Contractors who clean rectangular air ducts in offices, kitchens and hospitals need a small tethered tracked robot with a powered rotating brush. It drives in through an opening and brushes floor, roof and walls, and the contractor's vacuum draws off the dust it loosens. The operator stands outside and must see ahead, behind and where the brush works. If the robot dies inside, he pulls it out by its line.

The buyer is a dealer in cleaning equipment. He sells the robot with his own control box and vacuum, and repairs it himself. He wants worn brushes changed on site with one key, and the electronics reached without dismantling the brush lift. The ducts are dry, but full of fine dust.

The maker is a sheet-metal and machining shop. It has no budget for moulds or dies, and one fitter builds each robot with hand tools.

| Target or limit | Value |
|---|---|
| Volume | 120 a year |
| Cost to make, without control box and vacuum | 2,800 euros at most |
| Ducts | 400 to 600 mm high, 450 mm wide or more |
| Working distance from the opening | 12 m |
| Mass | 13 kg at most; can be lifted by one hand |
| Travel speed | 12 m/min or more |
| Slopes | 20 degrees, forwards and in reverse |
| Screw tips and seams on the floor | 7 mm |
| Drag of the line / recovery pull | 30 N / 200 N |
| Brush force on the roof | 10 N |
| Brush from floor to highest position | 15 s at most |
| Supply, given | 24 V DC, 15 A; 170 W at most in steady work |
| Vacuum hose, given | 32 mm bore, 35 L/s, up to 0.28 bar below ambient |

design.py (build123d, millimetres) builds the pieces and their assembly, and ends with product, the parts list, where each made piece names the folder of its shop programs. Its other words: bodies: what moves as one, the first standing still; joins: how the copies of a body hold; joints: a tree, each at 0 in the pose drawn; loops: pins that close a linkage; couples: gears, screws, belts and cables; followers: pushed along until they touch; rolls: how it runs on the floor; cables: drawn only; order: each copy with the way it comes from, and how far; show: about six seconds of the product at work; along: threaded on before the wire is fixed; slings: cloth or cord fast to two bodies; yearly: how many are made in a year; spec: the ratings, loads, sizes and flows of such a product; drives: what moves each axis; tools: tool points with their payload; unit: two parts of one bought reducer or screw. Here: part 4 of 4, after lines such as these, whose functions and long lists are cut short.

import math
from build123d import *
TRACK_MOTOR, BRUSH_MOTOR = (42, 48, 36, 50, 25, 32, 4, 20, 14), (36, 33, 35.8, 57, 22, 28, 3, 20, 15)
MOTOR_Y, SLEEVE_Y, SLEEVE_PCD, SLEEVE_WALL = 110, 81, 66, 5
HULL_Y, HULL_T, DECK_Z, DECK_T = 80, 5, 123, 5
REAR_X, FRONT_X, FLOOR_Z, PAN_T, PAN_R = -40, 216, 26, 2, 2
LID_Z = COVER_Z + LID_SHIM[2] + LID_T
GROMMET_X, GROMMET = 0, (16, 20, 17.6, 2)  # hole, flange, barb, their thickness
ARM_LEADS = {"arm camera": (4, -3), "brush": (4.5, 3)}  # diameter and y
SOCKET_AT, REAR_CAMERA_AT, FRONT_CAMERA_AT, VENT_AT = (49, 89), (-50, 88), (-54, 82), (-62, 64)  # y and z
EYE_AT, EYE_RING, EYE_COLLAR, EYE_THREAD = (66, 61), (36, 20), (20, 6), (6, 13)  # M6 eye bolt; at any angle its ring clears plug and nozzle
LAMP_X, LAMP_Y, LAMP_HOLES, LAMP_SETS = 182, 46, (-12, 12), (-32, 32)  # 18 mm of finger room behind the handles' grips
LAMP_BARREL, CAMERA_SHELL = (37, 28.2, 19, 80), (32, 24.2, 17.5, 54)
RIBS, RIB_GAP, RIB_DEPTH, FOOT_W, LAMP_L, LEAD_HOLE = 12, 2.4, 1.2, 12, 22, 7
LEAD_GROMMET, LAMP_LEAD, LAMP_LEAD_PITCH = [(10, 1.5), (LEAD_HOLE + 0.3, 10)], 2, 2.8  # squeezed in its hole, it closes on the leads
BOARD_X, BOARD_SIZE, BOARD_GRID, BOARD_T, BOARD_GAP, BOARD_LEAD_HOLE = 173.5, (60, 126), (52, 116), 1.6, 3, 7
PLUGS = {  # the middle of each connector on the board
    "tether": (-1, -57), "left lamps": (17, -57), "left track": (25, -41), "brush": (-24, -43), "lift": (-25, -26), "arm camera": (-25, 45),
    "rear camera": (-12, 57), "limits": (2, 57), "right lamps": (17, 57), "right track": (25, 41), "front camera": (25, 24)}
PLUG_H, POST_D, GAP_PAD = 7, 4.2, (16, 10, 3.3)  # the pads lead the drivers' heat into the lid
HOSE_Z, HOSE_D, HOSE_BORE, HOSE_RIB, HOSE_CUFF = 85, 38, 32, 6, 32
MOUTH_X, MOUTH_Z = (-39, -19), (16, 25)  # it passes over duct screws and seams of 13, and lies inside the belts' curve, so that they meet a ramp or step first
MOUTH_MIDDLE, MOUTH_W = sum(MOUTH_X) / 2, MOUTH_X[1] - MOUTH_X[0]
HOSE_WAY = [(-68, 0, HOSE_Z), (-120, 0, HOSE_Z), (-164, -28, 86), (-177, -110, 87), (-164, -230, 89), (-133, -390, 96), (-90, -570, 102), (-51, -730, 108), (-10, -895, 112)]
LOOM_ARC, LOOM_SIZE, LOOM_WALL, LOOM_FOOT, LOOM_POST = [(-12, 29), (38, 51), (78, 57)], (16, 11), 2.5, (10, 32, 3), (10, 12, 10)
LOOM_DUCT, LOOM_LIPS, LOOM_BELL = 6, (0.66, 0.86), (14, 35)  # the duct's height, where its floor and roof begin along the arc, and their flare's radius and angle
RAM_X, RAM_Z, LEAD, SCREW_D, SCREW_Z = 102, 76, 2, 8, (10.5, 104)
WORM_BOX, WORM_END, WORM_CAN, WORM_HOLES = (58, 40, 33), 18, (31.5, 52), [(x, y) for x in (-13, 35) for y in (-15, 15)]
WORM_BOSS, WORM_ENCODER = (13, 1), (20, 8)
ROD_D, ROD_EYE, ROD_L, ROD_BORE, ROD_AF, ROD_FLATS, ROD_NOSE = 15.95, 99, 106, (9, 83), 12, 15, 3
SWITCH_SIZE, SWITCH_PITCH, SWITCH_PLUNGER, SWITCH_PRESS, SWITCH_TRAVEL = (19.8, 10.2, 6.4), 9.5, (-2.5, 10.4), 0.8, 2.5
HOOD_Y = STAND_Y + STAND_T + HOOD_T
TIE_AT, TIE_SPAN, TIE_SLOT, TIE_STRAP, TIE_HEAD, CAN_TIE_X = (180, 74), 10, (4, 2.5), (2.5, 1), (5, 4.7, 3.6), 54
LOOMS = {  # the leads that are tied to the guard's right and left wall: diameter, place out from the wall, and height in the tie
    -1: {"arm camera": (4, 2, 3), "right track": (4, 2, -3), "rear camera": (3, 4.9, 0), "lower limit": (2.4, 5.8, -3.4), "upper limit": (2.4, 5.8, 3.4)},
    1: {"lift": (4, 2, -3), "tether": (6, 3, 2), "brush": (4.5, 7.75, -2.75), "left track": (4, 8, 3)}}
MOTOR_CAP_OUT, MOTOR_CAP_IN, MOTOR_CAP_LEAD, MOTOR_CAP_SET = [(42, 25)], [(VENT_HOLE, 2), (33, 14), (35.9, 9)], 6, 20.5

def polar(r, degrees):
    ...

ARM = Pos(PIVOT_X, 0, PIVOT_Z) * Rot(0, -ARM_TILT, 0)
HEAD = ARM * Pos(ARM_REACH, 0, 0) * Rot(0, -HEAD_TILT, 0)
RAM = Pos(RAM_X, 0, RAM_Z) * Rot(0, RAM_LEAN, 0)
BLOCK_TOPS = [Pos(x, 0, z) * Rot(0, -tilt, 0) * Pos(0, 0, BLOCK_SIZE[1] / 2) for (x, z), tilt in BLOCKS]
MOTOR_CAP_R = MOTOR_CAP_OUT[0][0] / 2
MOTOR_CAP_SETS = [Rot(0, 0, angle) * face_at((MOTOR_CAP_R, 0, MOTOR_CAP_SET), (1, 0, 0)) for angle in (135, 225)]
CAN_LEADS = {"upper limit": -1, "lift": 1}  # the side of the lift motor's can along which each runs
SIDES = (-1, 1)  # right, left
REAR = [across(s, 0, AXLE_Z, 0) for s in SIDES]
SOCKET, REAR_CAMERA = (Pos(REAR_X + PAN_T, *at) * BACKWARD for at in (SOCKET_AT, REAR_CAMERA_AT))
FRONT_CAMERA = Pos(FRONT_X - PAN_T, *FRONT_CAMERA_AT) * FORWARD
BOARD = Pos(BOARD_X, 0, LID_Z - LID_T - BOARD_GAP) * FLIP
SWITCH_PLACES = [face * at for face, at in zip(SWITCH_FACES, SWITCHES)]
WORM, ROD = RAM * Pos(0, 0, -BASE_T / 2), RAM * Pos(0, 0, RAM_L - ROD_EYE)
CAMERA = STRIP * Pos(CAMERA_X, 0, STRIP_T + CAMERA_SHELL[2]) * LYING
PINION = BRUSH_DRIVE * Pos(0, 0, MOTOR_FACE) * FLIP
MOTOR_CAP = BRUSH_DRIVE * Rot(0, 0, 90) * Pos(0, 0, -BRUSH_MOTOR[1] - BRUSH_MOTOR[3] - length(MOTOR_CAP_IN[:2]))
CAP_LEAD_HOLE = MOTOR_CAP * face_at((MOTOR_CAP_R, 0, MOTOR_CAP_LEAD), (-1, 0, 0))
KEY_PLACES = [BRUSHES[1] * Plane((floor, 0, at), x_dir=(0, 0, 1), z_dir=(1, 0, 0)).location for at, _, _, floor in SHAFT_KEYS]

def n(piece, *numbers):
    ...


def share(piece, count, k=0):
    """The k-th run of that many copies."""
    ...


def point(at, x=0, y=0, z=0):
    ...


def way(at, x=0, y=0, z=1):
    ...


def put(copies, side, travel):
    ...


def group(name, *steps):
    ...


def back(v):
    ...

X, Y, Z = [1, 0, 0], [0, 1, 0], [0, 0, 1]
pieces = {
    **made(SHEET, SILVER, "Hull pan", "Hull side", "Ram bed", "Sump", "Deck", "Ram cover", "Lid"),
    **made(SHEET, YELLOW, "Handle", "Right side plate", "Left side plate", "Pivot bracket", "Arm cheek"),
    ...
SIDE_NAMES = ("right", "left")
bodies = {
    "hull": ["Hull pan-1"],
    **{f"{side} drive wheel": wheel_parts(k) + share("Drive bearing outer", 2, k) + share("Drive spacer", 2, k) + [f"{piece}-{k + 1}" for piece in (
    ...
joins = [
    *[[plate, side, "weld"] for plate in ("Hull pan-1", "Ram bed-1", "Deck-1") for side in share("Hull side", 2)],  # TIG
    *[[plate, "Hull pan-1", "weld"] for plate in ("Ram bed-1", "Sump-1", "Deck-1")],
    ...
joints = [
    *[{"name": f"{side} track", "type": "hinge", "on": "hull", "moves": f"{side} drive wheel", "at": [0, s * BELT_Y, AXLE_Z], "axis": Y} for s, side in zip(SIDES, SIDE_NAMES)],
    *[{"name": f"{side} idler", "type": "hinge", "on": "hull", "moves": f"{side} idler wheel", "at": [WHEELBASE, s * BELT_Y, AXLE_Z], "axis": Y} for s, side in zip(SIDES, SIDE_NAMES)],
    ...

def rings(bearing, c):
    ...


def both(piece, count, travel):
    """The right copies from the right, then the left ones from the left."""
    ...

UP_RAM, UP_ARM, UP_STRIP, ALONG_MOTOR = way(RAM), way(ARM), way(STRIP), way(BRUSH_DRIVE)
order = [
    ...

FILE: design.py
    group("lever", put("Limit lever-1", Z, 5), put(["Limit switch-2", "Switch plunger-2"], Y, 10), put(share("Switch screw", 2, 1), Y, 15),
          put("Striker-1", UP_RAM, 15), put("Striker nut-1", UP_RAM, 8)),
    group("guard", put("Motor guard-1", Z, 5), put("Guard nut-1", back(Z), 8), put("Striker-2", Z, 15), put("Striker nut-2", Z, 12)),
    group("left stand", put("Ram stand-2", Z, 5), put("Stand bush-2", back(Y), 10)),
    group("tube", put("Ram tube-1", UP_RAM, 5), put("Tube bush-1", UP_RAM, 20), put("Rod wiper-1", UP_RAM, 8)),
    group("ram", put("Ram base-1", UP_RAM, 5), put(["Lift motor-1", "Lift motor shaft-1"], back(UP_RAM), 20), put(share("Worm screw", 4), UP_RAM, 20),
          put("@lever", back(Y), 20), put(share("Lever screw", 2), back(Y), 15), {"put": ["Motor tie-1"], "in_place": "tied"},
          put("@screw", UP_RAM, 20), put("Ram set screw-1", way(RAM, 1, 0, 0), 12), put("Ram rod-1", UP_RAM, 60), put("Nut pin-1", Y, 14),
          put("@tube", UP_RAM, 170), put(share("Tube screw", 3), UP_RAM, 15),
          *both("Rod bush", 1, 10), put("@stand", back(Y), 15), put("@left stand", Y, 15), *both("Trunnion", 1, 22), put("@guard", Z, 85), *both("Guard screw", 2, 12)),
    {"put": ["@ram"], "path": [[0, 0, 5], [-3.5, 0, 0], [0, 0, 105]]}, put(share("Stand screw", 4), back(Z), 15),
    *[group(f"lamp {k + 1}", put(n("Lamp barrel", k + 1), Z, 5), put(n("Lamp seal", 2 * k + 1), back(X), 8), put(n("Lamp seal", 2 * k + 2), X, 8),
            put(n("Lamp", 2 * k + 1), back(X), 30), put(n("Lamp", 2 * k + 2), X, 30), put(share("Lamp set screw", 2, k), back(Z), 10)) for k in (0, 1)],
    group("lid", put("Lid-1", Z, 5), put(share("Board post", 4), Z, 15), put("@lamp 1", Z, 10), put("@lamp 2", Z, 10), put(share("Lamp screw", 4), back(Z), 12),
          put(share("Lamp grommet", 2), back(Z), 14), put(share("Lid shim", 4, 2), back(Z), 5), put("Lid gasket-1", back(Z), 5),
          put(share("Gap pad", 4), back(Z), 10), put("Control board-1", back(Z), 15), put(share("Board screw", 4), back(Z), 12)),
    group("cover", put("Ram cover-1", Z, 5), put(share("Lid shim", 8), back(Z), 5), put("Cover gasket-1", back(Z), 5)),
    put("@cover", Z, 130), put(share("Cover screw", 4), Z, 15), put("Ram boot-1", UP_RAM, 120), put("Boot frame-1", UP_RAM, 120), put(share("Frame screw", 4), Z, 12),
    {"put": ["Boot tie-1"], "in_place": "tied"},
    group("brackets", put("Pivot bracket-1", Z, 5), put("Stop pin-1", Y, 10), put("Pivot bracket-2", Y, 10)), put("@brackets", Z, 10), put(share("Bracket screw", 4), Z, 15),
    group("brush drive", put("Motor plate-1", Z, 5), put(["Brush motor-1", "Brush motor shaft-1"], back(ALONG_MOTOR), 25), put(share("Head motor screw", 4), ALONG_MOTOR, 15),
          put("Pinion shim-1", ALONG_MOTOR, 20), put("Mitre pinion-1", ALONG_MOTOR, 20), put("Pinion set screw-1", way(PINION, 1, 0, 0), 12)),
    # The bearings are pressed on by their inner rings; the carriers slide over the outer ones, their seals led by a fitting cone.
    group("brush shaft", put("Brush shaft-1", Z, 5), put("Gear key-1", way(KEY_PLACES[1]), 8), put("Mitre gear-1", Y, 65),
          *[put(rings("Head", k + 1), [0, s, 0], 55) for k, s in enumerate(SIDES)]),
    *[group(f"carrier {k + 1}", put(n("Bearing carrier", k + 1), Z, 5), put(n("Shaft seal", k + 1), [0, -s, 0], 20), put(n("Head shim", k + 1), [0, -s, 0], 12)) for k, s in enumerate(SIDES)],
    group("camera", put("Camera shell-1", Z, 5), put("Arm camera-1", way(CAMERA), 60), put("Camera set screw-1", back(UP_STRIP), 10),
          put("Camera strip-1", back(UP_STRIP), 10), put(share("Camera screw", 2), back(UP_STRIP), 12)),
    group("arm", put("Arm cheek-1", Z, 5), put(["Pivot hub-1", "Head housing-1", *share("Cross block", 2), *share("Arm spacer", 3)], Y, 10), put("Arm cheek-2", Y, 10),
          *both("Block screw", 4, 12), *both("Spacer screw", 3, 15), *both("Pivot bush", 1, 10), put("Pivot pin-1", Y, 65),
          put("@carrier 1", back(Y), 12), put(share("Carrier screw", 3), back(Y), 18), put("@brush shaft", Y, 110), put("@carrier 2", Y, 55), put(share("Carrier screw", 3, 1), Y, 18),
          put("@brush drive", back(ALONG_MOTOR), 25), put(share("Motor plate screw", 4), back(ALONG_MOTOR), 15), put("Motor cap-1", back(ALONG_MOTOR), 20), put("Cap vent-1", back(ALONG_MOTOR), 8),
          *[put(n("Motor cap screw", k), way(MOTOR_CAP * at), 6) for k, at in enumerate(MOTOR_CAP_SETS, 1)], put("Lead grommet-1", back(way(CAP_LEAD_HOLE)), 12),
          put("Cable guard-1", way(ARM * BLOCK_TOPS[0]), 20), put(share("Top screw", 2), way(ARM * BLOCK_TOPS[0]), 12), put("@camera", UP_STRIP, 20), put(share("Top screw", 2, 1), UP_STRIP, 12)),
    put("@arm", Z, 70), *both("Pivot screw", 1, 15), put(share("Pin sleeve", 2), UP_ARM, 30), put("Ram pin-1", back(Y), 65), put("Pin clip-1", back(way(ARM, 1, 0, 0)), 10),
    # Through the lid's opening the leads are tied to the motor guard, and both strikers are set from above with a straight key.
    {"put": ["Right loom tie-1", "Left loom tie-1"], "in_place": "tied"},
    # The lid goes on before brushes, hose and tether. Turned over its front edge, it lies on its lamps on the bench between the idlers while the harness is plugged in;
    # as it is turned back, the leads' loops hang into the bays outside the guard's walls.
    {"put": ["@lid"], "path": [[0, 0, 22], [110, 0, 0]]}, put(share("Lid screw", 4), Z, 15),
    put(share("Brush key", 2), way(KEY_PLACES[0]), 8), *both("Brush hub", 1, 35),
    *both("Long bristle ring", 1, 55), *both("Short bristle ring", 1, 30), *both("Corner bristle ring", 1, 15), *both("Brush cap", 1, 10), *both("Brush screw", 1, 40),
    group("hose", put("Suction hose-1", Z, 5), put("Hose clip-1", X, 20)), put("@hose", back(X), 40), put("Tether plug-1", back(X), 20),
]


def cable(d, finish, start, end, *runs):
    """Runs are (body, frame, points), with its way where something holds the cable; it leaves along start, arrives along end, and flows between."""
    stations = [(body, Vector(point(frame, *p)), held) for body, frame, points, *held in runs for p in points]
    ways = [Vector(start), *[Vector(*held) if held else (b - a).normalized() + (c - b).normalized() for (_, a, _), (_, b, held), (_, c, _) in zip(stations, stations[1:], stations[2:])], Vector(end)]
    return {"d": d, "finish": finish, "through": [[body, list(p), [round(v, 3) for v in w.normalized()]] for (body, p, _), w in zip(stations, ways)]}


def hull(*points):
    return "hull", Location(), points


def plug(name, dx=0, dy=0):
    return "hull", BOARD * Pos(dx, dy), [(*PLUGS[name], BOARD_T + PLUG_H)]


def loom_lead(name, finish, start, runs, loop, socket):
    """From its runs forward through the tie on the motor guard, and in a hanging service loop up to its socket; the loop reaches the lid on the bench."""
    s = 1 if name in LOOMS[1] else -1
    d, out, up = LOOMS[s][name]
    return cable(d, finish, start, Z, *runs, (*hull((TIE_AT[0], s * (HOOD_Y + out), TIE_AT[1] + up)), X), hull(*loop), socket)


def arm_runs(name):
    """Back through the cable guard's duct, in a free bow of 148 between its cheeks, and down through the deck. Its least radius is 32, at the top of the lift."""
    y = ARM_LEADS[name][1]
    arc = Edge.make_three_point_arc(*[(x, y, z) for x, z in LOOM_ARC])
    return [*[("arm", ARM, [tuple(arc @ f)], way(ARM, *-(arc % f))) for f in (1, LOOM_LIPS[1])], ("arm", ARM, [(7, y, 46)]), hull((-1, y, 160)),
            (*hull((GROMMET_X, y, DECK_Z + GROMMET[3]), (GROMMET_X, y, DECK_Z - DECK_T - GROMMET[3])), back(Z))]


def can_run(name):
    """Through the tie on the lift motor's can."""
    s = CAN_LEADS[name]
    return "ram", WORM, [(CAN_TIE_X, s * (WORM_CAN[0] + LOOMS[s][name][0]) / 2, -WORM_BOX[2] / 2)], way(RAM, -1, 0, 0)


def lamp_lead(s, side, a):
    """From the back of one lamp, down through grommet and board, and in a half circle up into its socket."""
    x, y, (_, frame, (at,)) = LAMP_X + a * LAMP_LEAD_PITCH / 2, s * LAMP_Y, plug(f"{side} lamps", dx=1.2 * a)
    socket = Vector(point(frame, *at))
    hole = Vector(x, y, socket.Z)
    turn = Edge.make_tangent_arc(hole, back(Z), socket)
    return cable(LAMP_LEAD, BLACK, [-a, 0, 0], Z, hull((LAMP_X + a * (LAMP_BARREL[3] / 2 - LAMP_L), y, LID_Z + LAMP_BARREL[2])),
                 (*hull((x, y, LID_Z + 7), hole), back(Z)), hull(*[turn @ (k / 6) for k in range(1, 7)]))


BLACK, GREY = "black rubber", "grey plastic"
ENCODER_AT = (TRACK_MOTOR[2] / 2 + 2.5, 0, MOTOR_Y - TRACK_MOTOR[1] - TRACK_MOTOR[3] - 4.5)
WORM_PLUG = (WORM_BOX[0] - WORM_END + WORM_CAN[1] + WORM_ENCODER[1] / 2, WORM_ENCODER[0] / 2 + 4, -WORM_BOX[2] / 2)
TETHER_GRIP, SWITCH_TAG = (-133, 13, 48), (-8, -8, SWITCH_SIZE[2] / 2)
COIL_X, COIL_R, COIL_DROP = -141, 31, 3.5  # the tether's relief loop, which sinks so far in each eighth of a turn
TETHER_COIL = [Vector(COIL_X, SOCKET_AT[0] + COIL_R, SOCKET_AT[1] - (k + 1) * COIL_DROP) + polar(COIL_R, -90 - 45 * k) for k in range(7)]
# Supply and wiring. The control box stays outside the duct; its stop button drops the 24 V of the tether, and so every drive.
#   24 V, 15 A: control box, tether (two power cores of 2.5 mm2, RS-485 pair, video pair), socket, J1. Driving and brushing draw 5.2 A, and 8.1 A
#     with all three bridges at their limits; the controller halts the tracks while the arm moves. The source gives twice each fuse's rating or more.
#   drive rail, fuse F1 of 7 A, surge diode D1: tracks, converters, and the lamps behind their own fuse F3 of 1 A
#   arm rail, fuse F2 of 6.3 A, surge diode D2: brush and lift. The diodes clamp at 35 V with 10 A; all parts on both rails bear 40 V or more.
#   12 V, 1 A: converter U8, for the three cameras; 5 V, 1 A: converter U9, for controller, encoders and limit switches
#   right and left track motor (1.25 A, limited to 2.1 A) with their Hall encoders: bridges U1 and U2, six cores to J2 and J3
#   lift motor (0.6 A, limited to 1.2 A) with its Hall encoder: bridge U3, six cores to J4; the controller U5 counts the arm's angle from the lower switch
#   brush motor (2.2 A, limited to 3.4 A): bridge U4, two cores to J5. U3 and U4 report their current and faults to U5, which halts the lift when its
#     current or the brush's rises past the rated one, and cuts a brush that stays above it for a second. All bridges brake by shorting the windings.
#   lower and upper limit switch: two cores each to J6, interrupt inputs of U5
#   four lamps (24 V, 2 W): J7 and J8, dimmed by Q1; rear, front and arm camera: J9, J10 and J11, picked by video switch U7, and sent by U10 and U11
#     as a balanced signal, which the drop in the power return doesn't reach. Sockets of unlike use differ in series or poles.
#   commands: RS-485 receiver U6; the controller stops all motors when they fail to come. No fan: gap pads lead the bridges' heat into the lid
cables = [  # the tether is 20 m long; its first 0.85 m is drawn
    cable(9, BLACK, back(X), [0, -1, 0], ("hull", SOCKET, [(0, 0, 46)]), (*hull(TETHER_COIL[0]), [-1, 0, -0.14]), hull(*TETHER_COIL[1:-1]), (*hull(TETHER_COIL[-1]), [0, -1, -0.14]),
          hull((-115, 46, 59), TETHER_GRIP, (-152, -26, 20), (-159, -110, 7), (-160, -355, 4.5), (-175, -540, 4.5))),
    # The steel strop of the tether's mesh grip hangs in the tow eye. The loop from plug to grip is 280 long and the strop 80, so the loop stays slack
    # whichever way the tether pulls; the mesh isn't drawn
    cable(2.5, "stainless steel", [-1, -0.9, -0.2], [-1, -1, -0.25], hull((REAR_X - EYE_RING[0], *EYE_AT), TETHER_GRIP)),
    loom_lead("tether", GREY, X, [("hull", SOCKET, [(0, 0, -13)]), hull((32, 52, 91), (76, 52, 89), (137, 50, 79))],
              [(205, 54, 62), (196, 72, 38), (149, 74, 37), (134, 70, 54), (136, 65, 72), (167, 58, 97)], plug("tether")),
    loom_lead("right track", GREY, X, [("hull", REAR[0], [ENCODER_AT]), hull((44, -17, 65), (71, -43, 65), (136, -49, 68))],
              [(202, -48, 54), (188, -58, 33), (155, -60, 40), (151, -56, 66), (185, -47, 93), (195, -43, 104)], plug("right track")),
    loom_lead("left track", GREY, X, [("hull", REAR[1], [ENCODER_AT]), hull((44, 17, 66), (73, 43, 67), (148, 58, 74))],
              [(204, 61, 70), (205, 73, 50), (180, 76, 40), (164, 65, 56), (185, 48, 89), (195, 43, 103)], plug("left track")),
    loom_lead("lift", GREY, Y, [("ram", WORM, [WORM_PLUG, (92, 24, -17), (81, 29, -17)]), can_run("lift"), ("ram", WORM, [(36, 24, -19)]), hull((109, 38, 45), (114, 62, 48), (142, 61, 57), (163, 46, 66))],
              [(200, 46, 55), (189, 48, 33), (155, 49, 38), (126, 63, 48), (124, 65, 73), (143, 40, 92), (148, 30, 103)], plug("lift")),
    loom_lead("lower limit", GREY, back(X), [("hull", SWITCH_PLACES[0], [SWITCH_TAG]), hull((125, -28, 40), (117, -35, 46), (118, -45, 55), (133, -53, 65))],
              [(201, -52, 62), (201, -64, 42), (168, -72, 31), (143, -68, 48), (149, -62, 74), (173, -58, 100)], plug("limits", dx=2.5)),
    loom_lead("upper limit", GREY, way(RAM, -1, 0, 0), [("ram", SWITCH_PLACES[1], [SWITCH_TAG]), can_run("upper limit"), ("ram", WORM, [(33, -25, -21)]),
                                                        hull((111, -36, 50), (110, -51, 61), (142, -52, 75))],
              [(200, -50, 70), (206, -63, 49), (180, -76, 31), (152, -75, 48), (152, -68, 73), (170, -59, 103)], plug("limits", dx=-2.5)),
    *[lamp_lead(s, side, a) for s, side in zip(SIDES, SIDE_NAMES) for a in SIDES],
    loom_lead("rear camera", BLACK, X, [("hull", REAR_CAMERA, [(0, 0, -14)]), hull((26, -52, 88), (81, -53, 85), (138, -47, 77))],
              [(205, -49, 62), (201, -60, 41), (166, -68, 31), (137, -64, 47), (136, -59, 69), (159, -57, 105)], plug("rear camera")),
    cable(3, BLACK, back(X), Z, ("hull", FRONT_CAMERA, [(0, 0, -14)]), hull((167, -53, 75), (154, -57, 56), (164, -68, 39), (185, -73, 45), (196, -58, 79), (198, -48, 90), (200, -30, 103)), plug("front camera")),
    loom_lead("arm camera", BLACK, back(way(CAMERA)), [("arm", CAMERA, [(0, 0, -CAMERA_SHELL[3] / 2)]), *arm_runs("arm camera"), hull((5, -5, 100), (22, -13, 88), (61, -30, 86), (103, -42, 89), (147, -46, 85))],
              [(207, -46, 66), (203, -47, 40), (160, -53, 33), (133, -58, 50), (128, -59, 64), (131, -57, 78), (146, -47, 104)], plug("arm camera")),
    loom_lead("brush", BLACK, way(MOTOR_CAP, 1, 0, 0), [("arm", MOTOR_CAP, [(10, 0, MOTOR_CAP_LEAD), (MOTOR_CAP_R + 2, 0, MOTOR_CAP_LEAD)], way(MOTOR_CAP, 1, 0, 0)),
                                                        ("arm", ARM, [(246, 1, 22), (233, 4, 34), (205, 11, 43), (165, 19, 46), (127, 19, 53), (104, 6, 56)]), *arm_runs("brush"),
                                                        hull((6, 5, 101), (18, 11, 92), (51, 31, 83), (97, 52, 77), (147, 50, 72))],
              [(201, 53, 56), (191, 64, 34), (157, 67, 35), (117, 69, 48), (113, 64, 71), (132, 52, 90), (144, 46, 101)], plug("brush")),
]

product = {
    "name": "Tracked duct-cleaning robot",
    "yearly": 120,
    "pieces": pieces,
    "bodies": bodies,
    "joins": joins,
    "joints": joints,
    "loops": [{"between": ["ram rod", "arm"], "at": point(ROD, z=ROD_EYE), "axis": Y}],
    "couples": [
        *[{"follows": f"{side} idler", "drive": f"{side} track", "between": [f"Idler wheel-{k}", f"Drive wheel-{k}"], "belt": f"Track belt-{k}"} for k, side in enumerate(SIDE_NAMES, 1)],
        {"follows": "brush motor", "drive": "brush", "ratio": 1, "between": ["Mitre pinion-1", "Mitre gear-1"]},
        {"follows": "lift motor", "drive": "ram stroke", "ratio": -360 / LEAD, "between": ["Lead screw-1", "Lead nut-1"], "unit": True},
    ],
    "followers": [
        *[{"joint": f"{end} limit", "between": [f"Switch plunger-{k}", f"Striker-{k}"], "toward": -1} for k, end in enumerate(("lower", "upper"), 1)],
    ],
    "slings": [["Ram boot-1", "hull", "ram"]],  # its flange is clamped to the cover and its cuff to the tube; it counts as part of the ram
    "rolls": {"along": X, "wheels": [[f"{side} track", f"Drive wheel-{k}"] for k, side in enumerate(SIDE_NAMES, 1)]},
    "drives": [
        *[{"joint": f"{side} track", "by": [f"Track motor-{k}", f"Track motor shaft-{k}"], "rated": 4, "peak": 7, "speed": 222} for k, side in enumerate(SIDE_NAMES, 1)],
        # 0.35 N m on Tr8x2 pushes with 360 N at 6.7 mm/s, on a lever of 84 mm at the bottom of the range and 42 at the top; the least torque and speed stand here
        {"joint": "lift", "by": ["Lift motor-1", "Lift motor shaft-1"], "rated": 15, "peak": 30, "speed": 4.6},
        {"joint": "brush", "by": ["Brush motor-1", "Brush motor shaft-1"], "rated": 0.8, "peak": 1.25, "speed": 1800},
    ],
    "tools": [{"on": "Brush shaft-1", "at": point(HEAD), "payload_kg": 1}],
    "cables": cables,
    "order": order,
    "show": [
        {"light": True, "seconds": 0.3},
        {"move": {"lift": -17.5, "brush": 540}, "seconds": 1},
        {"move": {"roll": 250, "brush": 1620}, "seconds": 1.6, "steady": True},
        {"move": {"lift": 39.5, "brush": 2880}, "seconds": 2},
        {"move": {"roll": 0, "lift": 0, "brush": 3960}, "seconds": 1.6},
    ],
    "spec": {
        "grams": 10150,
        "size": [None, None, 480], "volts": 24, "watts": 170,
        "loads": [  # the brush pressed to the duct's roof, the robot carried by one handle, the tether's drag, and a dead robot hauled out
            {"on": "Head housing-1", "newtons": 10, "way": back(Z)}, {"on": "Handle-1", "newtons": 110, "way": Z}, {"on": "Tether plug-1", "newtons": 30, "way": back(X)},
            {"on": "Tow eye-1", "newtons": 200, "way": back(X)}],
        "flows": [{"of": "air", "bar": 0.28, "in": [MOUTH_MIDDLE, 0, MOUTH_Z[0] + 2], "out": [HOSE_WAY[0][0] - 40, 0, HOSE_Z], "bore": 12}],  # 0.28 bar below the air outside
    },
}
